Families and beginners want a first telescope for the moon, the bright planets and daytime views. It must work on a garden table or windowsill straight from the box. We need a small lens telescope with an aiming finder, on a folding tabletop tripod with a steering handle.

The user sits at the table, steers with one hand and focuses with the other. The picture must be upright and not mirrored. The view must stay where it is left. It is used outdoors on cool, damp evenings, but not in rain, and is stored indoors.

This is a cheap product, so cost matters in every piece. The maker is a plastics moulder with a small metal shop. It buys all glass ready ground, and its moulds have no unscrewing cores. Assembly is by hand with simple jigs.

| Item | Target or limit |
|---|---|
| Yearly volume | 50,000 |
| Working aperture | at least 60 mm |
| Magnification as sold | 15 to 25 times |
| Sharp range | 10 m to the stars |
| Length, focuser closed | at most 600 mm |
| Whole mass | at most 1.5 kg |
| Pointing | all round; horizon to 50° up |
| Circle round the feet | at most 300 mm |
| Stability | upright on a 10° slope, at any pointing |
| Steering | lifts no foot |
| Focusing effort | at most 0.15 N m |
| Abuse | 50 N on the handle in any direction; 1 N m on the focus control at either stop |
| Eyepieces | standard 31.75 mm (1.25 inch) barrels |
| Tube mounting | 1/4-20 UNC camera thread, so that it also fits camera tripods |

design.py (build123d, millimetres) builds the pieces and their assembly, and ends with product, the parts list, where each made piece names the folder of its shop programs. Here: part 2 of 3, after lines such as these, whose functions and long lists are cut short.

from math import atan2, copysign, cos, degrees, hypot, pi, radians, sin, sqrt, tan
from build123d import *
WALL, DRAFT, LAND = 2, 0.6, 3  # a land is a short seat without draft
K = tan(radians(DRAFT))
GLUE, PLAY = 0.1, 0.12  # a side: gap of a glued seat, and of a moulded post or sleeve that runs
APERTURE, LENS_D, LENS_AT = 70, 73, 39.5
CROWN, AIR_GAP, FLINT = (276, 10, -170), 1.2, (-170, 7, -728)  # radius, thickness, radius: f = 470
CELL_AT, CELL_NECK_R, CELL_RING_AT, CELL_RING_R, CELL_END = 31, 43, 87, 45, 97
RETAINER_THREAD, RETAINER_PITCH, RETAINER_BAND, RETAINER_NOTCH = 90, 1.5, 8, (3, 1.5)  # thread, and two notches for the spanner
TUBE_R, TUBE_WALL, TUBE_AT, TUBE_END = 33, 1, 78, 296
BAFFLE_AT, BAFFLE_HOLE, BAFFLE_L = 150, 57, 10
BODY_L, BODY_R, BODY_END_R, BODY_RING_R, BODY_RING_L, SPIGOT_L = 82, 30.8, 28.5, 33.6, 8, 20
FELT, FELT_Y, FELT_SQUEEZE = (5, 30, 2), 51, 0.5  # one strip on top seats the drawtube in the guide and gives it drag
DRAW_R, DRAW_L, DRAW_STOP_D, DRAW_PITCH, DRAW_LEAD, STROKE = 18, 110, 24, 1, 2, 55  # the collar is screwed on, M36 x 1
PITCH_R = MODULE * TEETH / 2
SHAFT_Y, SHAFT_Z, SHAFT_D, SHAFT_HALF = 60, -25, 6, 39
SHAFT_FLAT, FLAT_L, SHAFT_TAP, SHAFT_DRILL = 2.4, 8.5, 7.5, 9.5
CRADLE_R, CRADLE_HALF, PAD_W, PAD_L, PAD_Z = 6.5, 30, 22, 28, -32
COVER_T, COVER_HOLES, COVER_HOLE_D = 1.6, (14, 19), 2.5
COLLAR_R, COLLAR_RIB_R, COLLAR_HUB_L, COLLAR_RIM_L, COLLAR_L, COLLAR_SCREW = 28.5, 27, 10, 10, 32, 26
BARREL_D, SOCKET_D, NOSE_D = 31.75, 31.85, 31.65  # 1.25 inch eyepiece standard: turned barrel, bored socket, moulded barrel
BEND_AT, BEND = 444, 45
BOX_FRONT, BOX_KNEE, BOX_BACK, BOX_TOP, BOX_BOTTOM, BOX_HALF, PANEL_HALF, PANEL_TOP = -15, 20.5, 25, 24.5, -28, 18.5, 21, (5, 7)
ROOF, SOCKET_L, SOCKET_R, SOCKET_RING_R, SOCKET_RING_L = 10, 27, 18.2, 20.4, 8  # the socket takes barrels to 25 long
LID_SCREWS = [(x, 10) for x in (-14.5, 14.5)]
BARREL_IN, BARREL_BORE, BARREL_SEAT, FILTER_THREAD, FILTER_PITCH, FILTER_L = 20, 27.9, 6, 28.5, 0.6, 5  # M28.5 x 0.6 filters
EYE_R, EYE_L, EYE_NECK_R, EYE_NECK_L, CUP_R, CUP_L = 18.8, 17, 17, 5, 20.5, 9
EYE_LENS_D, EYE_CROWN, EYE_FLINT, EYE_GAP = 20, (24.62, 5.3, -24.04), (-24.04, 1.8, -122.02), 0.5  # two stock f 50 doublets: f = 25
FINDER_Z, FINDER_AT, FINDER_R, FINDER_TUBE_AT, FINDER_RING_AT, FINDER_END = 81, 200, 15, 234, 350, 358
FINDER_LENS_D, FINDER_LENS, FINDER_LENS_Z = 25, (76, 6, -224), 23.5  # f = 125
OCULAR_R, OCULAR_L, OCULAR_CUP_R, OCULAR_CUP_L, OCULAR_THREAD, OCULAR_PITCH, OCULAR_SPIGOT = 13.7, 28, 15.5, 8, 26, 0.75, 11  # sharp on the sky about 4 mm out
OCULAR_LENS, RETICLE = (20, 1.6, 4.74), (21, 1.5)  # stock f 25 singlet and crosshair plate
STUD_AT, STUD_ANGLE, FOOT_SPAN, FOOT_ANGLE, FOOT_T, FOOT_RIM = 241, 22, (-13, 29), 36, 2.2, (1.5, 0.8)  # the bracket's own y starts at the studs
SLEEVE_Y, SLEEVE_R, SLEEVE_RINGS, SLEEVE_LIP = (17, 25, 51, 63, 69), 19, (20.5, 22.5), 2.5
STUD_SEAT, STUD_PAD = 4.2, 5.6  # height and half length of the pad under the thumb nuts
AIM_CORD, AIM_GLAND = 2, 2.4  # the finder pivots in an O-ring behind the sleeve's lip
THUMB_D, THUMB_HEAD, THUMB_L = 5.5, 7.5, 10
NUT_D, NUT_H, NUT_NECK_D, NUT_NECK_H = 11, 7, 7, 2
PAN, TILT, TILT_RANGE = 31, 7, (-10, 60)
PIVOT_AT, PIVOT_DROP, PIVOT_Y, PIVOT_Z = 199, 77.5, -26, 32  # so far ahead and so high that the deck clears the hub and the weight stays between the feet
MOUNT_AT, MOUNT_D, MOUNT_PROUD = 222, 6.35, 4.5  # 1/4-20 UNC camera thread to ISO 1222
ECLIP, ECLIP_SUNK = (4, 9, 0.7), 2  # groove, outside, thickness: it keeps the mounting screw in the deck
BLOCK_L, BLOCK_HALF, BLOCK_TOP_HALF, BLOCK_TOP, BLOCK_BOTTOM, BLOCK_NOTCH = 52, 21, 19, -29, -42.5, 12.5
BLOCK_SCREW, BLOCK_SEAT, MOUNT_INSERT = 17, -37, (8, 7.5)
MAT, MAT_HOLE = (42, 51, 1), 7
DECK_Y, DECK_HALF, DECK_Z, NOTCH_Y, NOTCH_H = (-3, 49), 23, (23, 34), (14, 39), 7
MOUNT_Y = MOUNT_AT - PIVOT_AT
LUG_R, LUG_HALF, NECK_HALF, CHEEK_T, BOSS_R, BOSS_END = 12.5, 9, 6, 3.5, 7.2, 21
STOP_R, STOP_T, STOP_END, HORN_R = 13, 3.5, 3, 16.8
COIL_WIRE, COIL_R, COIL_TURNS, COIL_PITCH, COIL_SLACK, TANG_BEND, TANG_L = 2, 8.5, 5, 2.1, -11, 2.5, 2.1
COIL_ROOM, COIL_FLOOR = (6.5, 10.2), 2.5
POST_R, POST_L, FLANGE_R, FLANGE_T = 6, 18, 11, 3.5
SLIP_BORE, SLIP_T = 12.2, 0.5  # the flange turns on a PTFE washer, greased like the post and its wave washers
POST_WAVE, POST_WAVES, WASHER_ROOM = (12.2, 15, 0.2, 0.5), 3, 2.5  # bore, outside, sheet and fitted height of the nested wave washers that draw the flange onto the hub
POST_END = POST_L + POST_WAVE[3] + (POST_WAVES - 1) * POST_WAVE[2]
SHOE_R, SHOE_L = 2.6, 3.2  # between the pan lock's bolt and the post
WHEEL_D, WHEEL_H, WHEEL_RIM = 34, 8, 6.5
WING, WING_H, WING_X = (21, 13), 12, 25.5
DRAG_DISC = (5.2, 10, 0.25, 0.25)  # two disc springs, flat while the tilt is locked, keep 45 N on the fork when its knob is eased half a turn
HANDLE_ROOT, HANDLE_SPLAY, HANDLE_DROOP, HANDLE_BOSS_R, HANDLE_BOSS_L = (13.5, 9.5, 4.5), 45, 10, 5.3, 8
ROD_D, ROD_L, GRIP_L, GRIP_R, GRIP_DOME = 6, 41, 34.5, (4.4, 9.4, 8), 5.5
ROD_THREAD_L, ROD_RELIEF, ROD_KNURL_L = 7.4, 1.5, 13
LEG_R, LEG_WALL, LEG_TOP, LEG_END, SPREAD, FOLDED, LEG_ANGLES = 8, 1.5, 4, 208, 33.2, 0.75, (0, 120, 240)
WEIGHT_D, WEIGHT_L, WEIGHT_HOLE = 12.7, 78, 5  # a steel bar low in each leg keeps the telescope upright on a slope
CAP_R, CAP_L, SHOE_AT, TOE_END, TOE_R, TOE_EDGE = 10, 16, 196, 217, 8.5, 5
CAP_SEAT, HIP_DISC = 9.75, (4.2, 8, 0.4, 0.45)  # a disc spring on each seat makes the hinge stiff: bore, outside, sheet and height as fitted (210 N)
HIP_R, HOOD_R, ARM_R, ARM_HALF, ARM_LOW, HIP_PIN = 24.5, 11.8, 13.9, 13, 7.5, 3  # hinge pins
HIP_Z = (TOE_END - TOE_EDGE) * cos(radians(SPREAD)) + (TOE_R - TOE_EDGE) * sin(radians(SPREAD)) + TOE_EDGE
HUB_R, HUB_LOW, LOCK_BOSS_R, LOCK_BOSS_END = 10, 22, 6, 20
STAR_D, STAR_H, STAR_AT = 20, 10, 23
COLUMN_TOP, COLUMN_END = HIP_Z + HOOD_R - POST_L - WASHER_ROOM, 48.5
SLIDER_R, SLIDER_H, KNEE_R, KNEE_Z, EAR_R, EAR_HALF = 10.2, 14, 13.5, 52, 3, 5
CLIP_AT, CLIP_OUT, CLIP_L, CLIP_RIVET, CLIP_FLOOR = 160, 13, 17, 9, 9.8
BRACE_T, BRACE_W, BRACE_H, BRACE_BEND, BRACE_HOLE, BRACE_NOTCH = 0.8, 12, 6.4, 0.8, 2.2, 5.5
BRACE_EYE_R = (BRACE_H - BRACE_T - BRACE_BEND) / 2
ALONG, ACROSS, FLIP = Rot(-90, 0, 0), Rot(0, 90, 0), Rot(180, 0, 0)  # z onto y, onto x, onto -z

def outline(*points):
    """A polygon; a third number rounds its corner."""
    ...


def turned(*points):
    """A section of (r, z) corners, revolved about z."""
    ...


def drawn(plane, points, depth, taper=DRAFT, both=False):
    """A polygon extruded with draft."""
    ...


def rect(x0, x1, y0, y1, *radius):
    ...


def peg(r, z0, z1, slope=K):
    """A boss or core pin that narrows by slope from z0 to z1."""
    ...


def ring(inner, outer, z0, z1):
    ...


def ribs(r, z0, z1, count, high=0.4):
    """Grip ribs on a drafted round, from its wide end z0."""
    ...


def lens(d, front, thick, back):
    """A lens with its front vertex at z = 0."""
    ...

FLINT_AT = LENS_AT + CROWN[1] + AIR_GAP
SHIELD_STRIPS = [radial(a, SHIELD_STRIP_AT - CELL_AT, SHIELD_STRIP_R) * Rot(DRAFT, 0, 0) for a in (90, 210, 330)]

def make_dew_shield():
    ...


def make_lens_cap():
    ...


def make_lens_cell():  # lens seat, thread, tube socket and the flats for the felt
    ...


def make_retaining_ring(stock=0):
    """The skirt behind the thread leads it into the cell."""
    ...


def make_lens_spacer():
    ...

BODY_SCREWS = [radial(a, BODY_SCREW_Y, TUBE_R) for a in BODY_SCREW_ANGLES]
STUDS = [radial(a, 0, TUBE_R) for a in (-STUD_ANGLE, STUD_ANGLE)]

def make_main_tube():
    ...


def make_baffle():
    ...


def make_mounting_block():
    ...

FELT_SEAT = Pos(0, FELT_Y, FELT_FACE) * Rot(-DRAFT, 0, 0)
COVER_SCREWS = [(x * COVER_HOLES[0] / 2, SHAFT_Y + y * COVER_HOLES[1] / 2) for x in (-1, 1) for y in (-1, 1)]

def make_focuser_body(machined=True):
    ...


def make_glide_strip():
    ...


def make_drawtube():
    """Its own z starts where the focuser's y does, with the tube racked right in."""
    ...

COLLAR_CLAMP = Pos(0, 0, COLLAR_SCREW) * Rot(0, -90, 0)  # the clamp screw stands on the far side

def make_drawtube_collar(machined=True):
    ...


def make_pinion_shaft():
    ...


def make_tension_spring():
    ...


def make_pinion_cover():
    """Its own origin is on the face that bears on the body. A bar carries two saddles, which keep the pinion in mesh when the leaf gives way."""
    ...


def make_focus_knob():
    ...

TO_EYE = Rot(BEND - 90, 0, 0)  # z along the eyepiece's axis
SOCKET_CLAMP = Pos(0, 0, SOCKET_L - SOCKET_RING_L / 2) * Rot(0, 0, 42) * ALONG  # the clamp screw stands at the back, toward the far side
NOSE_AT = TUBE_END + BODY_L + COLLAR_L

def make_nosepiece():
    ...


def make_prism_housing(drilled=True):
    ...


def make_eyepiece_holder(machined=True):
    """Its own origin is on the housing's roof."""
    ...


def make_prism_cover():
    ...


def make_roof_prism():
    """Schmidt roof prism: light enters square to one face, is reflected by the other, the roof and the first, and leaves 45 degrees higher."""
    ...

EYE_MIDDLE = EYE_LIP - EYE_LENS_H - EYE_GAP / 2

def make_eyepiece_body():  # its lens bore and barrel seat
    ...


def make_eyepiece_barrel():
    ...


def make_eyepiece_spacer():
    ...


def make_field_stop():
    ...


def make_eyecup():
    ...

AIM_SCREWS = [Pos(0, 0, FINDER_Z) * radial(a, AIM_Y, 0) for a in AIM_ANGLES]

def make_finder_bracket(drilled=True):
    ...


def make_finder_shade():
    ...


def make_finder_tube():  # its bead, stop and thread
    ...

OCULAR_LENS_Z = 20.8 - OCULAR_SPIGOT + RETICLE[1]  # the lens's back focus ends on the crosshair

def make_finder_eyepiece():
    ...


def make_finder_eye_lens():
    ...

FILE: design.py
def make_thumb_screw():
    return turned((0, 0), (1.1, 0), (1.5, 0.4), (1.5, THUMB_L - 0.7), (1.34, THUMB_L - 0.7), (1.34, THUMB_L), (THUMB_D / 2, THUMB_L, 0.4),
                  (THUMB_D / 2, THUMB_L + THUMB_HEAD, 0.5), (0, THUMB_L + THUMB_HEAD))


def make_thumb_nut():
    r, top = NUT_D / 2, NUT_NECK_H + NUT_H
    return turned((1.5, 0), (NUT_NECK_D / 2, 0), (NUT_NECK_D / 2, NUT_NECK_H), (r, NUT_NECK_H), (r, top - 0.5), (r - 0.5, top), (1.5, top))


# ---- Head
HANDLE = Pos(HANDLE_ROOT) * Rot(0, 0, -HANDLE_SPLAY) * Rot(-90 - HANDLE_DROOP, 0, 0)  # z along the handle
CHEEK = [(-LUG_R, -LUG_R, LUG_R - 0.1), (LUG_R, -LUG_R, LUG_R - 0.1), (LUG_R, 2, 5), (7.5, 15, 4), (7.5, DECK_Z[0] + 1), (DECK_Y[0] + 0.5, DECK_Z[0] + 1), (-LUG_R, 2, 5)]
COIL_WOUND, TANG_TIP = TILT - COIL_SLACK, (COIL_R, -TANG_BEND, -TANG_BEND - TANG_L)
COIL_L = COIL_PITCH * (COIL_TURNS + COIL_WOUND / 360)
COIL_ENDS = [Location(), Pos(0, 0, COIL_L) * Rot(0, 0, COIL_WOUND) * FLIP]


def fork_room():
    """What the lower slide forms: the gap between the cheeks, and the notch for the coil's tang, the slot that the mounting screw goes in by and the deck's pockets.
    The rib that ends the tilt stands clear of the knob's cheek, which stays free to clamp."""
    (y0, y1), (z0, z1), half = DECK_Y, DECK_Z, LUG_HALF - K * (DECK_Z[0] - LUG_R)
    under, tang, slot = Plane.XY.offset(z0 - 1), COIL_WIRE / 2 + 0.05, MOUNT_D / 2 + 0.3
    with BuildPart() as room:
        add(drawn(Plane.XY.offset(z0), rect(-half, half, -2 * LUG_R, y1 + 1), -z0 - 2 * LUG_R, -DRAFT))
        add(drawn(Plane.XY.offset(STOP_R), rect(-LUG_R, STOP_END, -STOP_T / 2, STOP_T / 2), z0, -DRAFT), mode=Mode.SUBTRACT)
        add(drawn(Plane.XY.offset(tang - COIL_R + 0.1), rect(-LUG_HALF - CHEEK_T - 0.5, 0, -TANG_BEND - tang, tang - TANG_BEND), -LUG_R, -DRAFT))
        add(drawn(under, [(-slot, MOUNT_Y - slot, slot - 0.1), (slot, MOUNT_Y - slot, slot - 0.1), (slot, y1 + 1), (-slot, y1 + 1)], z1 - z0 + 1))
        add([drawn(under, rect(*xs, MOUNT_Y + 1, y1 - 2.2, 0.6), z1 - z0 - 1.5) for xs in ((7, BLOCK_HALF - WALL), (WALL - BLOCK_HALF, -7))])
        add(drawn(under, rect(-5, 5, STOP_T / 2 + 0.8, MOUNT_Y - 6, 0.6), z1 - z0 - 1.5 - ECLIP_SUNK))
    return room.part


def deck_room():
    """What the upper slide forms: a notch in each side, and the recess that traps the E-clip and pockets over the cheeks, all clear of the block's walls."""
    (y0, y1), (z0, z1), (n0, n1), clip = DECK_Y, DECK_Z, NOTCH_Y, ECLIP[1] / 2 + 0.4
    top = Plane.XY.offset(z1)
    with BuildPart() as room:
        add(drawn(top, rect(-clip, clip, MOUNT_Y - 3 * clip, MOUNT_Y + clip, clip - 0.2), -ECLIP_SUNK))
        add(drawn(top, rect(-5.5, 5.5, y0 + 2, 1, 0.6), z0 + 3 - z1))
        for way in (-1, 1):
            add([drawn(top, rect(*sorted((way * 7, way * (BLOCK_HALF - WALL))), *ys, 0.6), z0 + 3 - z1) for ys in ((y0 + 2.2, 10), (11.5, MOUNT_Y - 1))])
            notch = drawn(Plane.YZ.offset(way * DECK_HALF), [(n0, z1), (n0 + 3.5, z1 - NOTCH_H), (n1 - 3.5, z1 - NOTCH_H), (n1, z1)], WALL, 0, True)
            for step, high in ((0.7, 2.5), (1.4, 5)):  # two ledges in the notch
                notch -= drawn(Plane.XY.offset(z1 - high), rect(*sorted((0, way * (BLOCK_HALF + step))), n0 + 4, n1 - 4), -NOTCH_H, 0)
            add(notch)
    return room.part


def handle_seat():
    """The room of the moulded-in insert that the handle screws into, and a blind hole behind it."""
    return HANDLE * turned((0, HANDLE_BOSS_L), (3, HANDLE_BOSS_L), (3, 0), (2.1, 0), (2, -3, 0.6), (0, -3))


def make_platform():
    with BuildPart() as platform:
        add(drawn(Plane.YZ, rect(*DECK_Y, DECK_Z[0] - K * (LUG_HALF - 1), DECK_Z[1] + 1), DECK_HALF, both=True))
        split(bisect_by=Plane.XY.offset(DECK_Z[1]), keep=Keep.BOTTOM)
        add(drawn(Plane.YZ, CHEEK, LUG_HALF + CHEEK_T, both=True))
        add([ACROSS * peg(BOSS_R + K * BOSS_END, 0, x) for x in (BOSS_END, -BOSS_END)])
        add(HANDLE * peg(HANDLE_BOSS_R, -HANDLE_BOSS_L, HANDLE_BOSS_L))
        add([fork_room(), deck_room(), handle_seat()], mode=Mode.SUBTRACT)
        add([ACROSS * peg(2.55, 0, x, -K) for x in (-BOSS_END, BOSS_END)], mode=Mode.SUBTRACT)
        with BuildSketch(Plane.YZ.offset(-BOSS_END)):  # the nut is wedged in this pocket
            RegularPolygon(4.04, 6, major_radius=False)
        extrude(amount=BOSS_END - LUG_HALF - CHEEK_T - 1, taper=DRAFT, mode=Mode.SUBTRACT)
    return platform.part


AXLE = Pos(0, PIVOT_Y, PIVOT_Z)


def coil_room():
    floor, (inner, outer) = LUG_HALF - COIL_FLOOR, COIL_ROOM
    slim, rim = K * (floor + LUG_HALF), 0.3 - LUG_HALF
    return AXLE * ACROSS * turned((0, -LUG_HALF), (outer + slim, -LUG_HALF), (outer, floor), (inner, floor), (inner - slim, rim), (0, rim))


def make_pan_body():
    half = LUG_HALF - 0.03  # the tilt bolt draws the fork's cheeks onto the lug's two greased rims
    at = lambda angle, y, z: tuple((AXLE * Rot(-angle, 0, 0) * Pos(0, y, z)).position)[1:]
    (low, high), flank = TILT_RANGE, STOP_T / 2 + 0.06
    horns = [[at(a, way * y, z) for y, z in ((flank, LUG_R - 1), (flank, HORN_R - 0.3), (flank + 2, HORN_R - 0.7), (10.5, 5.5))] for a, way in ((low, -1), (high, 1))]
    foot, back = FLANGE_T - 1, PIVOT_Y + LUG_R + 2
    with BuildPart() as body:
        add([AXLE * ACROSS * peg(LUG_R, 0, x) for x in (-half, half)])
        add([drawn(Plane.YZ, horn[::way], NECK_HALF, both=True) for horn, way in zip(horns, (1, -1))])  # the fork's rib swings between them
        add(drawn(Plane.YZ, [(-8.5, foot), (5, foot), (back, PIVOT_Z - 1), (PIVOT_Y, PIVOT_Z), (PIVOT_Y - 4, PIVOT_Z - LUG_R + 1.5), (-12.5, 10, 8)], NECK_HALF + 0.2, both=True))
        add(turned((0, FLANGE_T + 0.2), (FLANGE_R, FLANGE_T, 0.6), (FLANGE_R, SLIP_T), (POST_R + K * SLIP_T, SLIP_T), (POST_R - K * POST_END, -POST_END), (0, -POST_END)))
        add([coil_room(), AXLE * ACROSS * peg(COIL_ROOM[1], half, half - 0.3), peg(1.95, -POST_END, FLANGE_T - WALL)], mode=Mode.SUBTRACT)
        add(AXLE * Rot(-COIL_SLACK, 0, 0) * ACROSS * Pos(COIL_R, TANG_BEND) * peg(COIL_WIRE / 2 + 0.15, half, half - COIL_FLOOR - 1), mode=Mode.SUBTRACT)
        for way in (-1, 1):
            add(AXLE * ACROSS * peg(2.55, 0, way * half, -K), mode=Mode.SUBTRACT)
            add(drawn(Plane.YZ.offset(way * (NECK_HALF + 0.2)), [(-7, FLANGE_T + 0.3), (1.6, FLANGE_T + 0.3), (-12.4, 27.5), (-16, 21.5), (-21.5, 18.6), (-10.5, 11.5)], -way * (NECK_HALF - 1.3)),
                mode=Mode.SUBTRACT)  # cored
    return body.part


def make_balance_spring():
    half = COIL_WIRE / 2 + 0.02
    with BuildPart() as tang:
        with BuildLine(Plane.YZ.offset(COIL_R)):
            RadiusArc((0, 0), (-TANG_BEND, -TANG_BEND), -TANG_BEND)
            Line((-TANG_BEND, -TANG_BEND), TANG_TIP[1:])
        with BuildSketch(Plane.XZ):
            with Locations((COIL_R, 0)):
                Circle(COIL_WIRE / 2)
        sweep()
    with BuildPart() as spring:
        add([ring(COIL_R - half, COIL_R + half, -half, COIL_L + half), *[end * tang.part for end in COIL_ENDS]])
    return spring.part


def make_pan_shoe():
    """Its own origin is on the post's axis, and its z along the lock's bolt."""
    with BuildPart() as shoe:
        add(peg(SHOE_R, PAN_TIP, POST_R - 1))
        add(Rot(-90, 0, 0) * peg(POST_R, HOOD_R, HOOD_R - POST_END), mode=Mode.SUBTRACT)
    return shoe.part


def make_platform_mat():
    with BuildPart() as mat:
        with BuildSketch():
            RectangleRounded(*MAT[:2], 2)
            Circle(MAT_HOLE / 2, mode=Mode.SUBTRACT)
        extrude(amount=MAT[2])
    return mat.part


def hex_bolt(d, length, flats, head):
    with BuildPart() as bolt:
        with BuildSketch():
            RegularPolygon(flats / 2, 6, major_radius=False)
        extrude(amount=head)
        add(turned((0, 0), (d / 2, 0), (d / 2, 0.12 * d - length), (0.38 * d, -length), (0, -length)))
    return bolt.part


# The bolts that the wheel and the two lock knobs are moulded on, with how deep each head lies
MOUNT_BOLT, TILT_BOLT, PAN_BOLT = (MOUNT_D, 19.05, 11.1, 4), (5, 50, 8, 3.5), (5, 16, 8, 3.5)
PAN_TIP = POST_R - K * HOOD_R + SHOE_L
MOUNT_SUNK, TILT_SUNK, PAN_SUNK = MOUNT_BOLT[1] - DECK_Z[1] + DECK_Z[0] - MAT[2] - MOUNT_PROUD, 5, PAN_TIP + PAN_BOLT[1] - STAR_AT
ECLIP_Z = MOUNT_PROUD + MAT[2] + ECLIP_SUNK - MOUNT_BOLT[1] - 0.2  # on the mounting bolt: the groove's flank that is nearer the head


def make_mounting_bolt():
    return hex_bolt(*MOUNT_BOLT) - ring(ECLIP[0] / 2, MOUNT_D, ECLIP_Z - ECLIP[2] - 0.05, ECLIP_Z)


def make_mount_wheel():
    r = WHEEL_D / 2 - 0.4
    with BuildPart() as wheel:
        add(turned((0, 0), (r, 0), (r - 0.15, WHEEL_RIM, 0.6), (r - WALL, WHEEL_RIM, 0.6), (r - WALL - 0.1, 2.5, 0.8), (8.6, 2.5, 0.8), (8.5, WHEEL_H, 0.8), (0, WHEEL_H)))
        add(ribs(r, 0, WHEEL_RIM - 0.8, 24))
        add(Pos(0, 0, MOUNT_SUNK) * hex_bolt(*MOUNT_BOLT), mode=Mode.SUBTRACT)
    return wheel.part


def make_tilt_knob():
    with BuildPart() as knob:
        with BuildSketch():
            SlotOverall(*WING)
        extrude(amount=WING_H, taper=1)
        fillet(knob.edges().group_by(Axis.Z)[-1], 1)
        add([Pos(x, 0, 0) * peg(1.5, 0, WING_H - 2.5) for x in (-7.3, 7.3)], mode=Mode.SUBTRACT)  # cored
        add(Pos(0, 0, TILT_SUNK) * hex_bolt(*TILT_BOLT), mode=Mode.SUBTRACT)
    return knob.part


def make_pan_knob():
    r = STAR_D / 2
    with BuildPart() as knob:
        with BuildSketch():
            RegularPolygon(r - 0.7, 6, major_radius=False, rotation=30)
        extrude(amount=STAR_H, taper=1)
        add(turned((0, 0), (r, 0), (r - 0.2, STAR_H, 1), (0, STAR_H)), mode=Mode.INTERSECT)
        add(turned((6, 0), (7.8, 0), (7.7, STAR_H - 2.5), (6.1, STAR_H - 2.5)), mode=Mode.SUBTRACT)  # cored
        add(Pos(0, 0, PAN_SUNK) * hex_bolt(*PAN_BOLT), mode=Mode.SUBTRACT)
    return knob.part


def make_handle_rod():
    r = ROD_D / 2
    return turned((0, -ROD_THREAD_L), (1.9, -ROD_THREAD_L), (2.5, 0.6 - ROD_THREAD_L), (2.5, -ROD_RELIEF), (2, -ROD_RELIEF), (2, 0), (r, 0), (r, ROD_L, 0.5), (0, ROD_L))


def make_handle_grip():
    small, belly, end = GRIP_R
    with BuildPart() as grip:
        with BuildSketch(Plane.XZ):
            with BuildLine():
                TangentArc((belly, GRIP_L - 6), (small, 0), tangent=(0.02, -1))
                TangentArc((belly, GRIP_L - 6), (end + 0.7, GRIP_L), tangent=(-0.02, 1))
                Polyline((end + 0.7, GRIP_L), (end - 1, GRIP_L), (end - 1.1, GRIP_L - 8), (5.6, 20), (4, ROD_KNURL_L + WALL), (0, ROD_KNURL_L + WALL), (0, 0), (small, 0))
            make_face()
        revolve(axis=Axis.Z)
        add(Pos(0, 0, ROD_KNURL_L - ROD_L) * make_handle_rod(), mode=Mode.SUBTRACT)
    return grip.part


def make_grip_cap():
    r = GRIP_R[2]
    return turned((0, GRIP_DOME), (r - 0.4, GRIP_DOME - 0.6, 5), (r + 0.7, 0), (r - 1 - GLUE, 0), (r - 1.05 - GLUE, -LAND), (r - 2.4, -LAND), (r - 2.6, GRIP_DOME - 2.4, 3), (0, GRIP_DOME - WALL))


# ---- Tripod
HIPS = [Rot(0, 0, a) * Pos(0, HIP_R, 0) for a in LEG_ANGLES]

def dome(r):
    """An arm's rounding: a bar along y that ends in a ball round the leg's hinge."""
    with BuildPart() as bar:
        add(ALONG * peg(r, 0, HIP_R, 0))
        with Locations((0, HIP_R, 0)):
            Sphere(r, arc_size3=180, align=None)
    return bar.part


def hub_room():
    """What the core forms: a hooded slot for each leg, round the sleeve."""
    r, reach = CAP_R + 0.25, HIP_R + HOOD_R + 1
    with BuildPart() as slot:
        add(drawn(Plane.YZ, [(0, 0), (HIP_R + r, 0), (HIP_R + r, r, r - 0.1), (0, r)], ARM_HALF, 0, True) & dome(ARM_R - WALL))
        add(drawn(Plane.YZ, rect(0, reach, -HUB_LOW, r / 2), ARM_HALF, 0, True))
        add(drawn(Plane.XY.offset(r), rect(-CAP_R - 0.1, CAP_R + 0.1, -1, 2 * reach), -r - HUB_LOW, -DRAFT), mode=Mode.INTERSECT)
    with BuildPart() as room:
        with PolarLocations(0, 3):
            add(slot.part)
        add(peg(HUB_R, -HUB_LOW, r, -K), mode=Mode.SUBTRACT)
        for a, half in zip(LEG_ANGLES, (4.2, 1.2, 1.2)):
            add(Rot(0, 0, a) * drawn(Plane.XY.offset(-ARM_LOW), rect(-half, half, -2 * HUB_R + 3, 0), ARM_LOW + r, -DRAFT), mode=Mode.SUBTRACT)
    return room.part

def make_tripod_hub(drilled=True):
    reach, post = HIP_R + HOOD_R, HOOD_R - POST_L
    with BuildPart() as arm:
        add(drawn(Plane.YZ, [(0, -ARM_LOW), (reach, -ARM_LOW, ARM_LOW - 0.1), (reach, HOOD_R, HOOD_R - 0.1), (0, HOOD_R)], ARM_HALF + 1, 0, True))
        add(drawn(Plane.XY, rect(-ARM_HALF, ARM_HALF, -1, 2 * reach), HOOD_R, both=True), mode=Mode.INTERSECT)
        add(dome(ARM_R), mode=Mode.INTERSECT)
    with BuildPart() as hub:
        with PolarLocations(0, 3):
            add(arm.part)
        add([peg(HUB_R, -HUB_LOW, HOOD_R, -K), ALONG * peg(LOCK_BOSS_R, 0, -LOCK_BOSS_END, 0)])
        add(hub_room(), mode=Mode.SUBTRACT)
        add(turned((0, HOOD_R), (POST_R + PLAY, HOOD_R), (POST_R + PLAY - K * POST_L, post), (LEG_R - 0.3, post), (LEG_R - 0.3, post - WASHER_ROOM),
                   (LEG_R + GLUE, post - WASHER_ROOM), (LEG_R + GLUE + 0.16, -HUB_LOW), (0, -HUB_LOW)), mode=Mode.SUBTRACT)
        add(Pos(0, -9.8, 0) * peg(1.8, HOOD_R, 4.2), mode=Mode.SUBTRACT)  # cored
        add([ALONG * peg(2.8, -LOCK_BOSS_END, 0), ALONG * peg(3, -LOCK_BOSS_END, 7 - LOCK_BOSS_END)], mode=Mode.SUBTRACT)
        if drilled:
            add([hip * ACROSS * peg(HIP_PIN / 2, -ARM_HALF - 1, ARM_HALF + 1, 0) for hip in HIPS], mode=Mode.SUBTRACT)
    return hub.part


def make_leg_cap():
    bore = LEG_R + GLUE
    with BuildPart() as cap:
        Sphere(CAP_R)
        add(peg(CAP_R, 0, -CAP_L, -K))
        add([ACROSS * peg(HIP_DISC[1] / 2 + 0.8, 0, x) for x in (-CAP_R, CAP_R)])
        Sphere(LEG_R - 0.2, mode=Mode.SUBTRACT)
        add(peg(bore, LEG_TOP, -CAP_L, -K), mode=Mode.SUBTRACT)
        Cylinder(HIP_PIN / 2 + 0.1, 3 * CAP_R, rotation=(0, 90, 0), mode=Mode.SUBTRACT)
        add([ACROSS * peg(HIP_DISC[1] / 2 + 0.1, way * CAP_SEAT, way * ARM_HALF, -K) for way in (-1, 1)], mode=Mode.SUBTRACT)
    return cap.part


def make_leg():
    with BuildPart() as leg:
        add(ring(LEG_R - LEG_WALL, LEG_R, -LEG_END, LEG_TOP))
        Cylinder(HIP_PIN / 2 + 0.05, 3 * LEG_R, rotation=(0, 90, 0), mode=Mode.SUBTRACT)
        add(Pos(0, 0, -CLIP_AT - CLIP_RIVET) * ALONG * peg(1.25, 0, -2 * LEG_R, 0), mode=Mode.SUBTRACT)
    return leg.part


def make_leg_weight():
    """It stands on the foot's ledge. The bracket's rivet sets in the hole across its middle."""
    return peg(WEIGHT_D / 2, 0, WEIGHT_L, 0) - Pos(0, 0, LEG_END - CLIP_AT - CLIP_RIVET) * ALONG * peg(WEIGHT_HOLE / 2, -LEG_R, LEG_R, 0)


def make_foot():
    sleeve, toe, grip = LEG_END - SHOE_AT, TOE_END - SHOE_AT, LEG_R - 0.35
    return turned((grip, 0), (CAP_R, 0, 0.6), (CAP_R - 0.2, -sleeve - 2, 0.8), (TOE_R, -sleeve - 2.5), (TOE_R, -toe, TOE_EDGE), (0, -toe),
                  (0, 3 - toe), (TOE_R - 3, 3 - toe, 2.5), (TOE_R - 2.8, -sleeve), (grip, -sleeve))


def make_leg_bracket():
    """Its own origin is on the leg's axis, level with the brace's rivet; it stands out along +y."""
    back, floor = LEG_R - 3, Plane.XZ.offset(-CLIP_FLOOR)
    with BuildPart() as bracket:
        add(drawn(Plane.YZ, [(back, 4.5), (CLIP_FLOOR, 4.3), (CLIP_OUT + EAR_R, EAR_R, 2.6), (CLIP_OUT + EAR_R, -2, 2.6), (CLIP_FLOOR + 0.4, -CLIP_RIVET, 6),
                             (CLIP_FLOOR - 0.4, -CLIP_L), (back, -CLIP_L - 0.2)], EAR_HALF + 1, 0, True))
        add(drawn(Plane.XZ.offset(-back), rect(-EAR_HALF - 0.1, EAR_HALF + 0.1, -2 * CLIP_L, CLIP_L), -CLIP_OUT), mode=Mode.INTERSECT)
        Cylinder(LEG_R, 4 * CLIP_L, mode=Mode.SUBTRACT)
        add(drawn(floor, rect(WALL - EAR_HALF, EAR_HALF - WALL, -2 * CLIP_L, CLIP_L), -CLIP_OUT, -DRAFT), mode=Mode.SUBTRACT)
        add([Pos(0, 0, -CLIP_RIVET) * ALONG * peg(1.25, 0, CLIP_OUT, 0), Pos(0, CLIP_OUT, 0) * ACROSS * peg(BRACE_HOLE / 2, -CAP_R, CAP_R, 0)], mode=Mode.SUBTRACT)
    return bracket.part


def ankle(spread):
    """Radius and height of the rivet at a brace's outer end."""
    a = radians(spread)
    return HIP_R + CLIP_AT * sin(a) - CLIP_OUT * cos(a), HIP_Z - CLIP_AT * cos(a) - CLIP_OUT * sin(a)


BRACE_L = hypot(ankle(SPREAD)[0] - KNEE_R, ankle(SPREAD)[1] - KNEE_Z)
BRACE_DROOP = degrees(atan2(KNEE_Z - ankle(SPREAD)[1], ankle(SPREAD)[0] - KNEE_R))


def make_brace():
    """A channel, open upward, with an eye at x = 0 and at x = BRACE_L."""
    floor, half = BRACE_EYE_R - BRACE_H, BRACE_W / 2
    with BuildPart() as brace:
        with BuildSketch(Plane.YZ.offset(BRACE_NOTCH)):
            add(outline((-half, BRACE_EYE_R), (-half, floor, BRACE_BEND + BRACE_T), (half, floor, BRACE_BEND + BRACE_T), (half, BRACE_EYE_R), (half - BRACE_T, BRACE_EYE_R),
                        (half - BRACE_T, floor + BRACE_T, BRACE_BEND), (BRACE_T - half, floor + BRACE_T, BRACE_BEND), (BRACE_T - half, BRACE_EYE_R)))
        extrude(amount=BRACE_L - 2 * BRACE_NOTCH)
        for y in (-half, half - BRACE_T):
            with BuildSketch(Plane.XZ.offset(y)):
                with Locations((BRACE_L / 2, 0)):
                    SlotCenterToCenter(BRACE_L, 2 * BRACE_EYE_R)
                with Locations((0, 0), (BRACE_L, 0)):
                    Circle(BRACE_HOLE / 2, mode=Mode.SUBTRACT)
            extrude(amount=BRACE_T)
    return brace.part


def make_centre_tube():
    return ring(LEG_R - LEG_WALL, LEG_R, 0, COLUMN_TOP - COLUMN_END)


KNEES = [Rot(0, 0, a) * Pos(0, KNEE_R, 0) for a in LEG_ANGLES]


def make_brace_collar(drilled=True):
    """Its own origin is level with the rivets; the three lugs reach down to the end cap."""
    low = COLUMN_END - KNEE_Z
    with BuildPart() as lug:
        add(drawn(Plane.YZ, [(LEG_R - 2, low), (KNEE_R + EAR_R, low, 3), (KNEE_R + EAR_R, 5, 3), (SLIDER_R - 0.5, SLIDER_H - 1), (LEG_R - 2, SLIDER_H - 1)], EAR_HALF + 1, 0, True))
        add(drawn(Plane.XY, rect(-EAR_HALF, EAR_HALF, 0, 2 * KNEE_R), SLIDER_H, both=True), mode=Mode.INTERSECT)
        add(drawn(Plane.XY.offset(low), rect(WALL - EAR_HALF, EAR_HALF - WALL, SLIDER_R + 0.2, KNEE_R + 1.2), 9), mode=Mode.SUBTRACT)  # cored
    with BuildPart() as collar:
        add(peg(SLIDER_R, 0, SLIDER_H))
        with PolarLocations(0, 3):
            add(lug.part)
        add(peg(LEG_R + PLAY, SLIDER_H, low, -K), mode=Mode.SUBTRACT)
        if drilled:
            add([knee * ACROSS * peg(BRACE_HOLE / 2, -EAR_HALF - 1, EAR_HALF + 1, 0) for knee in KNEES], mode=Mode.SUBTRACT)
    return collar.part


def make_end_cap():  # its hole lets a driver reach the post's screw
    plug = LEG_R - LEG_WALL - GLUE
    return turned((3.5, -9.5), (7.2, -9.5, 2), (7.4, -1.5), (9.5, -1.5), (9.5, 0), (plug, 0), (plug - 0.12, 11), (plug - 1.5, 11), (plug - 1.8, -7.5, 0.5), (3.55, -7.5))


# ---- Bought fasteners
def pan_screw(d, length, head_d, head_h, point=0.12):
    with BuildPart() as screw:
        add(turned((0, -length), (max(d / 2 - point * d, 0.1 * d), -length), (d / 2, point * d - length), (d / 2, 0), (head_d / 2, 0), (head_d / 2, head_h, 0.55 * head_h), (0, head_h)))
        with BuildSketch(Plane.XY.offset(head_h)):
            Rectangle(0.55 * head_d, 0.13 * head_d)
            Rectangle(0.13 * head_d, 0.55 * head_d)
        extrude(amount=-0.5 * head_h, mode=Mode.SUBTRACT)
    return screw.part


def tapping_screw(d, length):
    return pan_screw(d, length, 1.9 * d, 0.83 * d, 0.8)


def hex_nut(d, flats, high):
    with BuildPart() as nut:
        with BuildSketch():
            RegularPolygon(flats / 2, 6, major_radius=False)
            Circle(d / 2, mode=Mode.SUBTRACT)
        extrude(amount=high)
    return nut.part


def make_block_nut():
    return hex_nut(4, 7, 3.2) + turned((2, 3.2), (3.3, 3.2), (3.3, 5, 0.6), (2, 5))


def make_leg_pin():
    r = HIP_PIN / 2
    with BuildPart() as pin:
        add(turned((r - 0.6, -ARM_HALF), (r - 0.3, -ARM_HALF), (r, 0.6 - ARM_HALF), (r, ARM_HALF - 0.6), (r - 0.3, ARM_HALF), (r - 0.6, ARM_HALF)))
        Box(0.36, HIP_PIN, 2 * ARM_HALF, align=(Align.CENTER, Align.MAX, Align.CENTER), mode=Mode.SUBTRACT)
    return pin.part


def make_post_washer():
    return turned((2.65, 0), (7.5, 0), (7.5, 1, 0.2), (2.65, 1))


def make_post_spring():
    bore, outside, sheet, high = POST_WAVE
    wave = (high - sheet) / 2
    rims = [Edge.make_spline([(d / 2 * cos(radians(a)), d / 2 * sin(radians(a)), wave * (1 + cos(radians(3 * a)))) for a in range(0, 360, 10)], periodic=True) for d in (bore, outside)]
    with BuildPart() as washer:
        extrude(Face.make_surface_from_curves(*rims), amount=sheet, dir=(0, 0, 1))
    return washer.part


def disc_spring(bore, outside, sheet, high):
    return turned((outside / 2, 0), (outside / 2, sheet), (bore / 2, high), (bore / 2, high - sheet))


def make_mount_clip():
    groove, outside, thick = ECLIP
    with BuildPart() as clip:
        with BuildSketch():
            Circle(outside / 2)
            Circle(groove / 2, mode=Mode.SUBTRACT)
            Rectangle(0.84 * groove, outside, align=(Align.CENTER, Align.MIN), mode=Mode.SUBTRACT)
        extrude(amount=thick)
    return clip.part


def make_brace_rivet():
    """Semi-tubular, with its end rolled over."""
    return turned((0, 0.6), (1.8, 0.6, 0.55), (1.8, 0), (1, 0), (1, -BRACE_W), (1.5, -BRACE_W), (1.5, -BRACE_W - 0.4, 0.3), (0.7, -BRACE_W - 0.4, 0.3), (0.7, 0.4 - BRACE_W), (0, 0.7 - BRACE_W))


def make_blind_rivet():
    grip = CLIP_FLOOR - LEG_R + LEG_WALL + 0.1
    return turned((0.78, 1), (2.5, 0.35), (2.5, 0), (1.2, 0), (1.2, -grip), (1.75, -grip - 0.7), (1.3, -grip - 2.4), (0.78, -grip - 2.4))


if __name__ == "__main__":
    hub = Pos(0, 0, HIP_Z)
    lock = hub * Rot(90, 0, 0)
    legs = [hub * hip * Rot(SPREAD, 0, 0) for hip in HIPS]
    clips = [leg * Pos(0, 0, -CLIP_AT) * Rot(0, 0, 180) for leg in legs]
    knees = [Pos(0, 0, KNEE_Z) * knee for knee in KNEES]
    ankles = [clip * Pos(0, CLIP_OUT, 0) for clip in clips]
    head = hub * Pos(0, 0, HOOD_R) * Rot(0, 0, -PAN)
    pivot = head * AXLE * Rot(-TILT, 0, 0)
    coil = pivot * ACROSS * Pos(0, 0, TANG_BEND - LUG_HALF - 0.1)
    wheel = pivot * Pos(0, MOUNT_Y, DECK_Z[0]) * FLIP
    handle = pivot * HANDLE * Pos(0, 0, HANDLE_BOSS_L)
    grip = handle * Pos(0, 0, ROD_L - ROD_KNURL_L)
    at = lambda station, up=0: pivot * Pos(0, station - PIVOT_AT, PIVOT_DROP + up)
    block, focuser, bend, bracket = at(MOUNT_AT), at(TUBE_END), at(BEND_AT), at(STUD_AT)
    shaft = focuser * Pos(0, SHAFT_Y, SHAFT_Z) * ACROSS
    knobs = [shaft * end * Pos(0, 0, SHAFT_HALF - FLAT_L) for end in (Location(), FLIP)]
    collar = at(TUBE_END + BODY_L) * ALONG
    holder = bend * TO_EYE * Pos(0, 0, ROOF)
    clamps = [collar * COLLAR_CLAMP, holder * SOCKET_CLAMP]
    eyepiece = holder * Pos(0, 0, SOCKET_L)
    doublets = [eyepiece * Pos(0, 0, EYE_MIDDLE) * way * Pos(0, 0, EYE_GAP / 2) for way in (FLIP, Location())]
    ocular = at(FINDER_END, FINDER_Z) * ALONG

    leg_cap, leg, foot, leg_bracket, brace, strip, knob = make_leg_cap(), make_leg(), make_foot(), make_leg_bracket(), make_brace(), make_glide_strip(), make_focus_knob()
    thumb_screw, thumb_nut, leg_pin, brace_rivet, blind_rivet = make_thumb_screw(), make_thumb_nut(), make_leg_pin(), make_brace_rivet(), make_blind_rivet()
    leg_washer, leg_weight, stud, stud_nut = disc_spring(*HIP_DISC), make_leg_weight(), pan_screw(3, 12, 5.6, 2.4), hex_nut(3, 5.5, 1.5)
    insert, small_screw, body_screw = ring(1.5, 2, -4, 0), tapping_screw(2.2, 6.5), pan_screw(3, 5, 5.6, 2.4)

    assembly = Compound(children=[
        hub * make_tripod_hub(),  # Tripod hub-1
        Pos(0, 0, COLUMN_END) * make_centre_tube(),  # Centre tube-1
        Pos(0, 0, COLUMN_END) * make_end_cap(),  # End cap-1
        Pos(0, 0, KNEE_Z) * make_brace_collar(),  # Brace collar-1
        *[p * leg for p in legs],  # Leg
        *[p * leg_cap for p in legs],  # Leg cap
        *[p * Pos(0, 0, -SHOE_AT) * foot for p in legs],  # Foot
        *[p * Pos(0, 0, -LEG_END) * leg_weight for p in legs],  # Leg weight
        *[p * ACROSS * leg_pin for p in legs],  # Leg pin
        *[p * ACROSS * side * Pos(0, 0, CAP_SEAT) * leg_washer for p in legs for side in (Location(), FLIP)],  # Leg washer
        *[p * leg_bracket for p in clips],  # Leg bracket
        *[p * Pos(0, CLIP_FLOOR, -CLIP_RIVET) * ALONG * blind_rivet for p in clips],  # Blind rivet
        *[p * Rot(0, 0, 90) * Rot(0, BRACE_DROOP, 0) * brace for p in knees],  # Brace
        *[p * ACROSS * Pos(0, 0, BRACE_W / 2) * brace_rivet for p in knees + ankles],  # Brace rivet
        lock * make_pan_shoe(),  # Pan shoe-1
        lock * Pos(0, 0, LOCK_BOSS_END) * ring(2.5, 3, -6, 0),  # Pan insert-1
        lock * Pos(0, 0, STAR_AT + PAN_SUNK) * hex_bolt(*PAN_BOLT),  # Pan bolt-1
        lock * Pos(0, 0, STAR_AT) * make_pan_knob(),  # Pan knob-1
        head * ring(SLIP_BORE / 2, FLANGE_R, 0, SLIP_T),  # Slip washer-1
        head * make_pan_body(),  # Pan body-1
        *[head * Pos(0, 0, n * POST_WAVE[2] - POST_END) * make_post_spring() for n in range(POST_WAVES)],  # Post spring
        head * Pos(0, 0, -POST_END - 1) * make_post_washer(),  # Post washer-1
        head * Pos(0, 0, -POST_END - 1) * FLIP * tapping_screw(4.8, 13),  # Post screw-1
        coil * make_balance_spring(),  # Balance spring-1
        pivot * make_platform(),  # Platform-1
        pivot * ACROSS * Pos(0, 0, -LUG_HALF - CHEEK_T - 1) * FLIP * Rot(0, 0, 90) * hex_nut(5, 8, 4.7),  # Tilt nut-1
        pivot * ACROSS * Pos(0, 0, BOSS_END) * ring(2.65, 5, 0, 1),  # Tilt washer-1
        *[pivot * ACROSS * Pos(0, 0, BOSS_END + 1 + DRAG_DISC[3]) * way * disc_spring(*DRAG_DISC) for way in (FLIP, Location())],  # Drag washer
        pivot * ACROSS * ring(2.65, 4, BOSS_END + 1 + 2 * DRAG_DISC[3], WING_X),  # Tilt spacer-1
        pivot * ACROSS * Pos(0, 0, WING_X + TILT_SUNK) * Rot(0, 0, 90) * hex_bolt(*TILT_BOLT),  # Tilt bolt-1
        pivot * ACROSS * Pos(0, 0, WING_X) * Rot(0, 0, 90) * make_tilt_knob(),  # Tilt knob-1
        handle * ring(2.5, 3, -8, 0),  # Handle insert-1
        handle * make_handle_rod(),  # Handle rod-1
        grip * make_handle_grip(),  # Handle grip-1
        grip * Pos(0, 0, GRIP_L) * make_grip_cap(),  # Grip cap-1
        wheel * Pos(0, 0, MOUNT_SUNK) * make_mounting_bolt(),  # Mounting bolt-1
        pivot * Pos(0, MOUNT_Y, DECK_Z[0] - MOUNT_SUNK - ECLIP_Z) * make_mount_clip(),  # Mount clip-1
        wheel * make_mount_wheel(),  # Mount wheel-1
        pivot * Pos(0, MOUNT_Y, DECK_Z[1]) * make_platform_mat(),  # Platform mat-1
        block * make_mounting_block(),  # Mounting block-1
        block * Pos(0, 0, BLOCK_BOTTOM) * ring(MOUNT_D / 2, MOUNT_INSERT[0] / 2, 0, MOUNT_INSERT[1]),  # Mounting insert-1
        *[block * Pos(0, y, BLOCK_SEAT) * FLIP * pan_screw(4, 12, 8, 3.1) for y in (-BLOCK_SCREW, BLOCK_SCREW)],  # Block screw
        *[block * Pos(0, y, -sqrt((TUBE_R - TUBE_WALL) ** 2 - 3.5**2)) * Rot(0, 0, 90) * make_block_nut() for y in (-BLOCK_SCREW, BLOCK_SCREW)],  # Block nut
        at(TUBE_AT) * make_main_tube(),  # Main tube-1
        at(BAFFLE_AT) * ALONG * make_baffle(),  # Baffle-1
        at(CELL_AT) * ALONG * make_lens_cell(),  # Lens cell-1
        at(FLINT_AT) * ALONG * lens(LENS_D, *FLINT),  # Objective flint-1

        at(LENS_AT + CROWN[1]) * ALONG * make_lens_spacer(),  # Lens spacer-1
        at(LENS_AT) * ALONG * lens(LENS_D, *CROWN),  # Objective crown-1
        at(CELL_AT) * ALONG * Rot(0, 0, 50) * make_retaining_ring(),  # Retaining ring-1
        at(0) * ALONG * make_dew_shield(),  # Dew shield-1
        at(0) * ALONG * make_lens_cap(),  # Lens cap-1
        focuser * make_focuser_body(),  # Focuser body-1
        *[focuser * p * Pos(0, 0, -TUBE_WALL - 0.3) * insert for p in BODY_SCREWS],  # Body insert
        *[focuser * p * body_screw for p in BODY_SCREWS],  # Body screw
        focuser * FELT_SEAT * Pos(0, 0, -FELT[2]) * strip,  # Glide strip-1
        *[at(CELL_AT) * p * strip for p in SHIELD_STRIPS],  # Glide strip
        focuser * ALONG * make_drawtube(),  # Drawtube-1
        collar * make_drawtube_collar(),  # Drawtube collar-1

        shaft * make_pinion_shaft(),  # Pinion shaft-1
        focuser * Pos(0, SHAFT_Y, PAD_Z) * make_tension_spring(),  # Tension spring-1
        focuser * Pos(0, SHAFT_Y, PAD_Z) * make_pinion_cover(),  # Pinion cover-1
        *[focuser * Pos(x, y, PAD_Z - COVER_T) * FLIP * small_screw for x, y in COVER_SCREWS],  # Cover screw
        *[p * knob for p in knobs],  # Focus knob
        *[p * Pos(0, 0, FLAT_L + WALL) * pan_screw(3, 8, 5.6, 2.4) for p in knobs],  # Knob screw
        at(NOSE_AT) * ALONG * make_nosepiece(),  # Nosepiece-1
        bend * make_prism_housing(),  # Prism housing-1
        holder * make_eyepiece_holder(),  # Eyepiece holder-1
        bend * make_roof_prism(),  # Roof prism-1
        bend * Pos(0, 0, BOX_BOTTOM) * make_prism_cover(),  # Prism cover-1
        *[bend * Pos(x, y, BOX_BOTTOM - WALL) * FLIP * small_screw for x, y in LID_SCREWS],  # Cover screw
        eyepiece * make_eyepiece_body(),  # Eyepiece body-1
        eyepiece * Pos(0, 0, -BARREL_IN) * make_eyepiece_barrel(),  # Eyepiece barrel-1
        *[p * lens(EYE_LENS_D, EYE_CROWN[0], EYE_CROWN[1] + EYE_FLINT[1], EYE_FLINT[2]) for p in doublets],  # Eyepiece doublet
        eyepiece * Pos(0, 0, EYE_MIDDLE) * make_eyepiece_spacer(),  # Eyepiece spacer-1
        eyepiece * make_field_stop(),  # Field stop-1
        eyepiece * Pos(0, 0, EYE_L) * make_eyecup(),  # Eyecup-1
        bracket * make_finder_bracket(),  # Finder bracket-1
        *[bracket * p * Pos(0, 0, sqrt((TUBE_R - TUBE_WALL) ** 2 - 2.8**2) - TUBE_R) * FLIP * stud for p in STUDS],  # Finder stud
        *[bracket * p * stud_nut for p in STUDS],  # Stud nut
        *[bracket * p * Pos(0, 0, STUD_SEAT) * thumb_nut for p in STUDS],  # Thumb nut
        bracket * Pos(0, SLEEVE_Y[0] + SLEEVE_LIP + AIM_GLAND / 2, FINDER_Z) * ALONG * Torus(FINDER_R + AIM_CORD / 2, AIM_CORD / 2),  # Finder ring-1
        at(FINDER_TUBE_AT, FINDER_Z) * ALONG * make_finder_tube(),  # Finder tube-1
        at(FINDER_AT, FINDER_Z) * ALONG * make_finder_shade(),  # Finder shade-1
        at(FINDER_AT + FINDER_LENS_Z, FINDER_Z) * ALONG * lens(FINDER_LENS_D, *FINDER_LENS),  # Finder objective-1
        ocular * make_finder_eyepiece(),  # Finder eyepiece-1
        ocular * Pos(0, 0, OCULAR_LENS_Z) * make_finder_eye_lens(),  # Finder eye lens-1
        ocular * Pos(0, 0, -OCULAR_SPIGOT) * peg(RETICLE[0] / 2, 0, RETICLE[1], 0),  # Crosshair plate-1
        *[bracket * p * Pos(0, 0, SLEEVE_RINGS[1] - 0.1) * insert for p in AIM_SCREWS],  # Thumb insert
        *[bracket * p * Pos(0, 0, FINDER_R) * thumb_screw for p in AIM_SCREWS],  # Thumb screw
        *[p * Pos(0, 0, SOCKET_D / 2 + 4.1) * insert for p in clamps],  # Thumb insert
        *[p * Pos(0, 0, d / 2) * thumb_screw for p, d in zip(clamps, (NOSE_D, BARREL_D))],  # Thumb screw
    ])

    BLACK, MATT, BRIGHT, COATED = "#0c0c0d plastic", "#1b1b1c plastic", "chrome", "#a8589a glass"
    made = {
        ("ABS", BLACK): ["Dew shield", "Lens cell", "Focuser body", "Drawtube collar", "Nosepiece", "Prism housing", "Prism cover", "Eyepiece holder", "Eyepiece body",
                         "Finder bracket", "Finder tube", "Finder shade", "Finder eyepiece", "Handle grip", "Grip cap"],
        ("ABS", MATT): ["Retaining ring", "Lens spacer", "Baffle", "Mounting block", "Eyepiece spacer", "Field stop", "End cap"],
        ("PA6-GF30", MATT): ["Tripod hub", "Leg cap", "Leg bracket", "Brace collar", "Pan body", "Platform", "Drawtube", "Pinion cover", "Focus knob", "Mount wheel", "Tilt knob", "Pan knob"],
        ("aluminium 6063-T6", "#0c0c0d paint"): ["Main tube"],
        ("aluminium 6063-T6", "aluminium"): ["Leg", "Centre tube", "Eyepiece barrel"],
        ("acetal (POM)", MATT): ["Pan shoe"],
        ("aluminium 5052-H32", "aluminium"): ["Brace"],
        ("brass C360", "nickel"): ["Pinion shaft"],
        ("aluminium 6061-T6", "#77787b aluminium"): ["Thumb nut"],
        ("cold-heading steel C10C", BRIGHT): ["Thumb screw"],
        ("bolt steel 23MnB4", BRIGHT): ["Handle rod"],
        ("mild steel", "zinc steel"): ["Leg weight"],
        ("spring steel", "zinc steel"): ["Balance spring"],
        ("stainless spring steel 301", "stainless steel"): ["Tension spring"],
        ("rubber EPDM", "black rubber"): ["Foot", "Eyecup", "Lens cap", "Platform mat"],
        ("felt", "black felt"): ["Glide strip"],
    }
    pieces = {name: {"folder": name.lower().replace(" ", "_"), "material": material, "finish": finish} for (material, finish), names in made.items() for name in names}
    thread = lambda male, d, pitch, z0, z1: {"threads": [{"male": male, "d": d, "pitch": pitch, "from": [0, 0, z0], "to": [0, 0, z1]}]}
    glass = lambda name, grams, finish="clear glass": {"bought": name, "material": "glass", "finish": finish, "grams": grams}
    steel = lambda name, finish="zinc steel": {"bought": name, "material": "steel", "finish": finish}
    spring = lambda name, grams: {"bought": name, "material": "spring steel", "finish": "blackened steel", "grams": grams, "flexible": True}
    pieces["Tension spring"]["flexible"] = True
    pieces["Dew shield"]["inside"], pieces["Main tube"]["inside"] = MATT, "#1b1b1c paint"
    pieces["Lens cell"] |= thread(False, RETAINER_THREAD, RETAINER_PITCH, 0, RETAINER_BAND)
    pieces["Retaining ring"] |= thread(True, RETAINER_THREAD, RETAINER_PITCH, RETAINER_NOTCH[1], RETAINER_BAND - 0.8)
    pieces["Drawtube collar"] |= thread(False, 2 * DRAW_R, DRAW_PITCH, 0, COLLAR_HUB_L - DRAW_LEAD)
    pieces["Drawtube"] |= thread(True, 2 * DRAW_R, DRAW_PITCH, BODY_L, BODY_L + COLLAR_HUB_L - DRAW_LEAD)
    pieces["Finder tube"] |= thread(False, OCULAR_THREAD, OCULAR_PITCH, FINDER_END - FINDER_TUBE_AT, FINDER_END - FINDER_TUBE_AT - OCULAR_SPIGOT - 1)
    pieces["Finder eyepiece"] |= thread(True, OCULAR_THREAD, OCULAR_PITCH, -OCULAR_SPIGOT, -1.5)
    pieces |= {
        "Objective crown": glass("crown lens of an air-spaced achromat 73 mm, f 470 mm, coated", 72, COATED),
        "Objective flint": glass("flint lens of an air-spaced achromat 73 mm, f 470 mm, coated", 128, COATED),
        "Roof prism": glass("Schmidt roof prism 45 degrees, 18.5 mm clear", 19),
        "Eyepiece doublet": glass("achromatic doublet 20 mm, f 50 mm, coated 400-700 nm", 5),
        "Finder objective": glass("achromatic doublet 25 mm, f 125 mm, coated 400-700 nm", 8, COATED),
        "Finder eye lens": glass("singlet lens 20 mm, plano-convex, f 25 mm, glass", 3.3),
        "Crosshair plate": glass("crosshair reticle 21 x 1.5", 1.3),
        "Leg pin": spring("slotted spring pin ISO 8752 3 x 26, heavy duty", 0.86),
        "Blind rivet": {"bought": "blind rivet 2.4 x 6, dome, aluminium, grip 2 to 4", "material": "aluminium", "finish": "aluminium", "grams": 0.2, "set": True},
        "Leg washer": spring("disc spring DIN 2093 A, 8 x 4.2 x 0.4, 210 N", 0.11),
        "Brace rivet": {**steel("semi-tubular rivet 2 x 13.2, oval head, steel, grips 12"), "grams": 0.34, "set": True},
        "Pan insert": {"bought": "INSERT M5x6"},
        "Handle insert": {"bought": "INSERT M5x8"},
        "Thumb insert": {"bought": "INSERT M3x4"},
        "Mounting insert": {"bought": "knurled brass moulding insert 1/4-20 UNC, 8 x 7.5", "material": "brass", "finish": "brass", "grams": 1.5,
                            **thread(False, MOUNT_D, 1.27, 0, MOUNT_INSERT[1])},
        "Mounting bolt": {**steel("captive camera screw 1/4-20 UNC x 3/4, hexagon head, grooved for an E-clip"), "grams": 7,
                          **thread(True, MOUNT_D, 1.27, ECLIP_Z - 1, -MOUNT_BOLT[1])},
        "Mount clip": {"bought": "DIN6799 4"},
        "Pan bolt": {"bought": "ISO4017 M5x16"},
        "Tilt bolt": {"bought": "ISO4017 M5x50"},
        "Tilt nut": {"bought": "ISO4032 M5"},
        "Tilt washer": {"bought": "ISO7089 M5"},
        "Drag washer": spring("disc spring DIN 2093 C, 10 x 5.2 x 0.25, 58 N", 0.11),
        "Tilt spacer": {**steel("round spacer M5 x 3, bore 5.3, outside 8, nickel-plated steel", BRIGHT), "grams": 0.7},
        "Slip washer": {"bought": "PTFE thrust washer 12.2 x 22 x 0.5, black", "material": "PTFE", "finish": MATT, "grams": 0.29},
        "Post spring": spring("wave spring washer 12.2 x 15 x 0.2, for 12 mm shaft, 18 N", 0.1),
        "Post washer": {**steel("large or penny washer ISO7093 M5, 15 x 1, zinc steel"), "material": "mild steel", "grams": 1.21},
        "Post screw": {"bought": "TAPPING 4.8x13"},
        "Block screw": {"bought": "ISO7045 M4x12"},
        "Block nut": {"bought": "ISO10511 M4"},
        "Body insert": {"bought": "INSERT M3x4"},
        "Body screw": {"bought": "ISO7045 M3x5", "finish": BRIGHT},
        "Cover screw": {"bought": "TAPPING 2.2x6.5", "finish": "blackened steel"},
        "Knob screw": {"bought": "ISO7045 M3x8", "finish": BRIGHT},
        "Finder stud": {"bought": "ISO7045 M3x12"},
        "Stud nut": {"bought": "ISO4035 M3"},
        "Finder ring": {"bought": "ORING 30x2"},
    }

    def copies(*names):
        return [name if "-" in name else name + "-1" for name in names]

    def some(name, *numbers):
        return [f"{name}-{n}" for n in numbers]

    def way(place, x=0, y=0, z=0):
        return list((place * Pos(x, y, z)).position - place.position)

    def put(names, place, travel, **along):
        """One step: the copies come along an axis of that place, its z unless another is named."""
        return {"put": copies(*names) if isinstance(names, list) else copies(names) if names[0] != "@" else [names], "from": way(place, **(along or {"z": 1})), "travel": travel}

    def group(name, first, *steps):
        return {"group": name, "steps": [{"put": copies(first)}, *steps]}

    def hinge(name, on, moves, place, axis, **more):
        return {"name": name, "type": "hinge", "on": on, "moves": moves, "at": list(place.position), "axis": axis, **more}

    def screw(name, on, place, pitch, travel):
        """A hand screw, drawn tight; it backs out along its place's z, and is off its thread after that travel."""
        return {**hinge(name, on, name, place, way(place, z=1)), "type": "screw", "pitch": pitch, "range": [0, 360 * travel / pitch], "comes_out": True}

    tube, N = at(0), (1, 2, 3)
    fold = ankle(FOLDED)[1] + sqrt(BRACE_L**2 - (ankle(FOLDED)[0] - KNEE_R) ** 2) - KNEE_Z
    hang = degrees(atan2(KNEE_Z + fold - ankle(FOLDED)[1], ankle(FOLDED)[0] - KNEE_R))
    wind = degrees(STROKE / PITCH_R)
    low, high = [a - TILT for a in TILT_RANGE]
    tangs = [list((coil * end * Pos(TANG_TIP)).position) for end in COIL_ENDS]
    drawn_parts = [*copies("Drawtube", "Drawtube collar", "Nosepiece", "Prism housing", "Roof prism", "Prism cover", "Eyepiece holder", "Eyepiece body", "Eyepiece barrel",
                           "Eyepiece spacer", "Field stop", "Eyecup"),
                   *some("Cover screw", 5, 6), *some("Eyepiece doublet", 1, 2), *some("Thumb insert", 4, 5), *some("Thumb screw", 4, 5)]
    tube_parts = [*copies("Platform", "Tilt nut", "Tilt washer", "Tilt spacer", "Mount clip", "Finder ring", "Handle insert", "Handle rod", "Handle grip", "Grip cap", "Mounting bolt", "Mount wheel",
                          "Platform mat", "Mounting block", "Mounting insert", "Main tube", "Baffle", "Lens cell", "Objective flint", "Lens spacer", "Objective crown",
                          "Retaining ring", "Focuser body", "Tension spring", "Pinion cover", "Finder bracket", "Finder tube", "Finder shade", "Finder objective"),
                  *[c for name in ("Drag washer", "Block screw", "Block nut", "Finder stud", "Stud nut", "Thumb nut") for c in some(name, 1, 2)], *some("Cover screw", 1, 2, 3, 4),
                  *[c for name in ("Body insert", "Body screw", "Thumb insert", "Thumb screw") for c in some(name, *N)], *some("Glide strip", 1, 2, 3, 4)]

    product = {
        "name": "Refractor telescope on a tabletop tripod",
        "yearly": 50000,
        "pieces": pieces,
        "bodies": {
            "stand": copies("Tripod hub"),
            "pan body": [*copies("Pan body", "Post washer", "Post screw", "Balance spring"), *some("Post spring", *N)],
            "telescope": tube_parts,
            "shield": copies("Dew shield", "Lens cap"),
            "pan lock": copies("Pan bolt", "Pan knob"),
            "tilt lock": copies("Tilt bolt", "Tilt knob"),
            "finder focus": copies("Finder eyepiece", "Finder eye lens", "Crosshair plate"),
            "drawtube": drawn_parts,
            "pinion": ["Pinion shaft-1", *some("Focus knob", 1, 2), *some("Knob screw", 1, 2)],
            "collar": ["Brace collar-1", *some("Brace rivet", *N)],
            **{f"leg {n}": [*[f"{name}-{n}" for name in ("Leg", "Leg cap", "Leg weight", "Foot", "Leg bracket", "Blind rivet")], f"Brace rivet-{n + 3}", *some("Leg washer", 2 * n - 1, 2 * n)] for n in N},
            **{f"brace {n}": [f"Brace-{n}"] for n in N},
        },
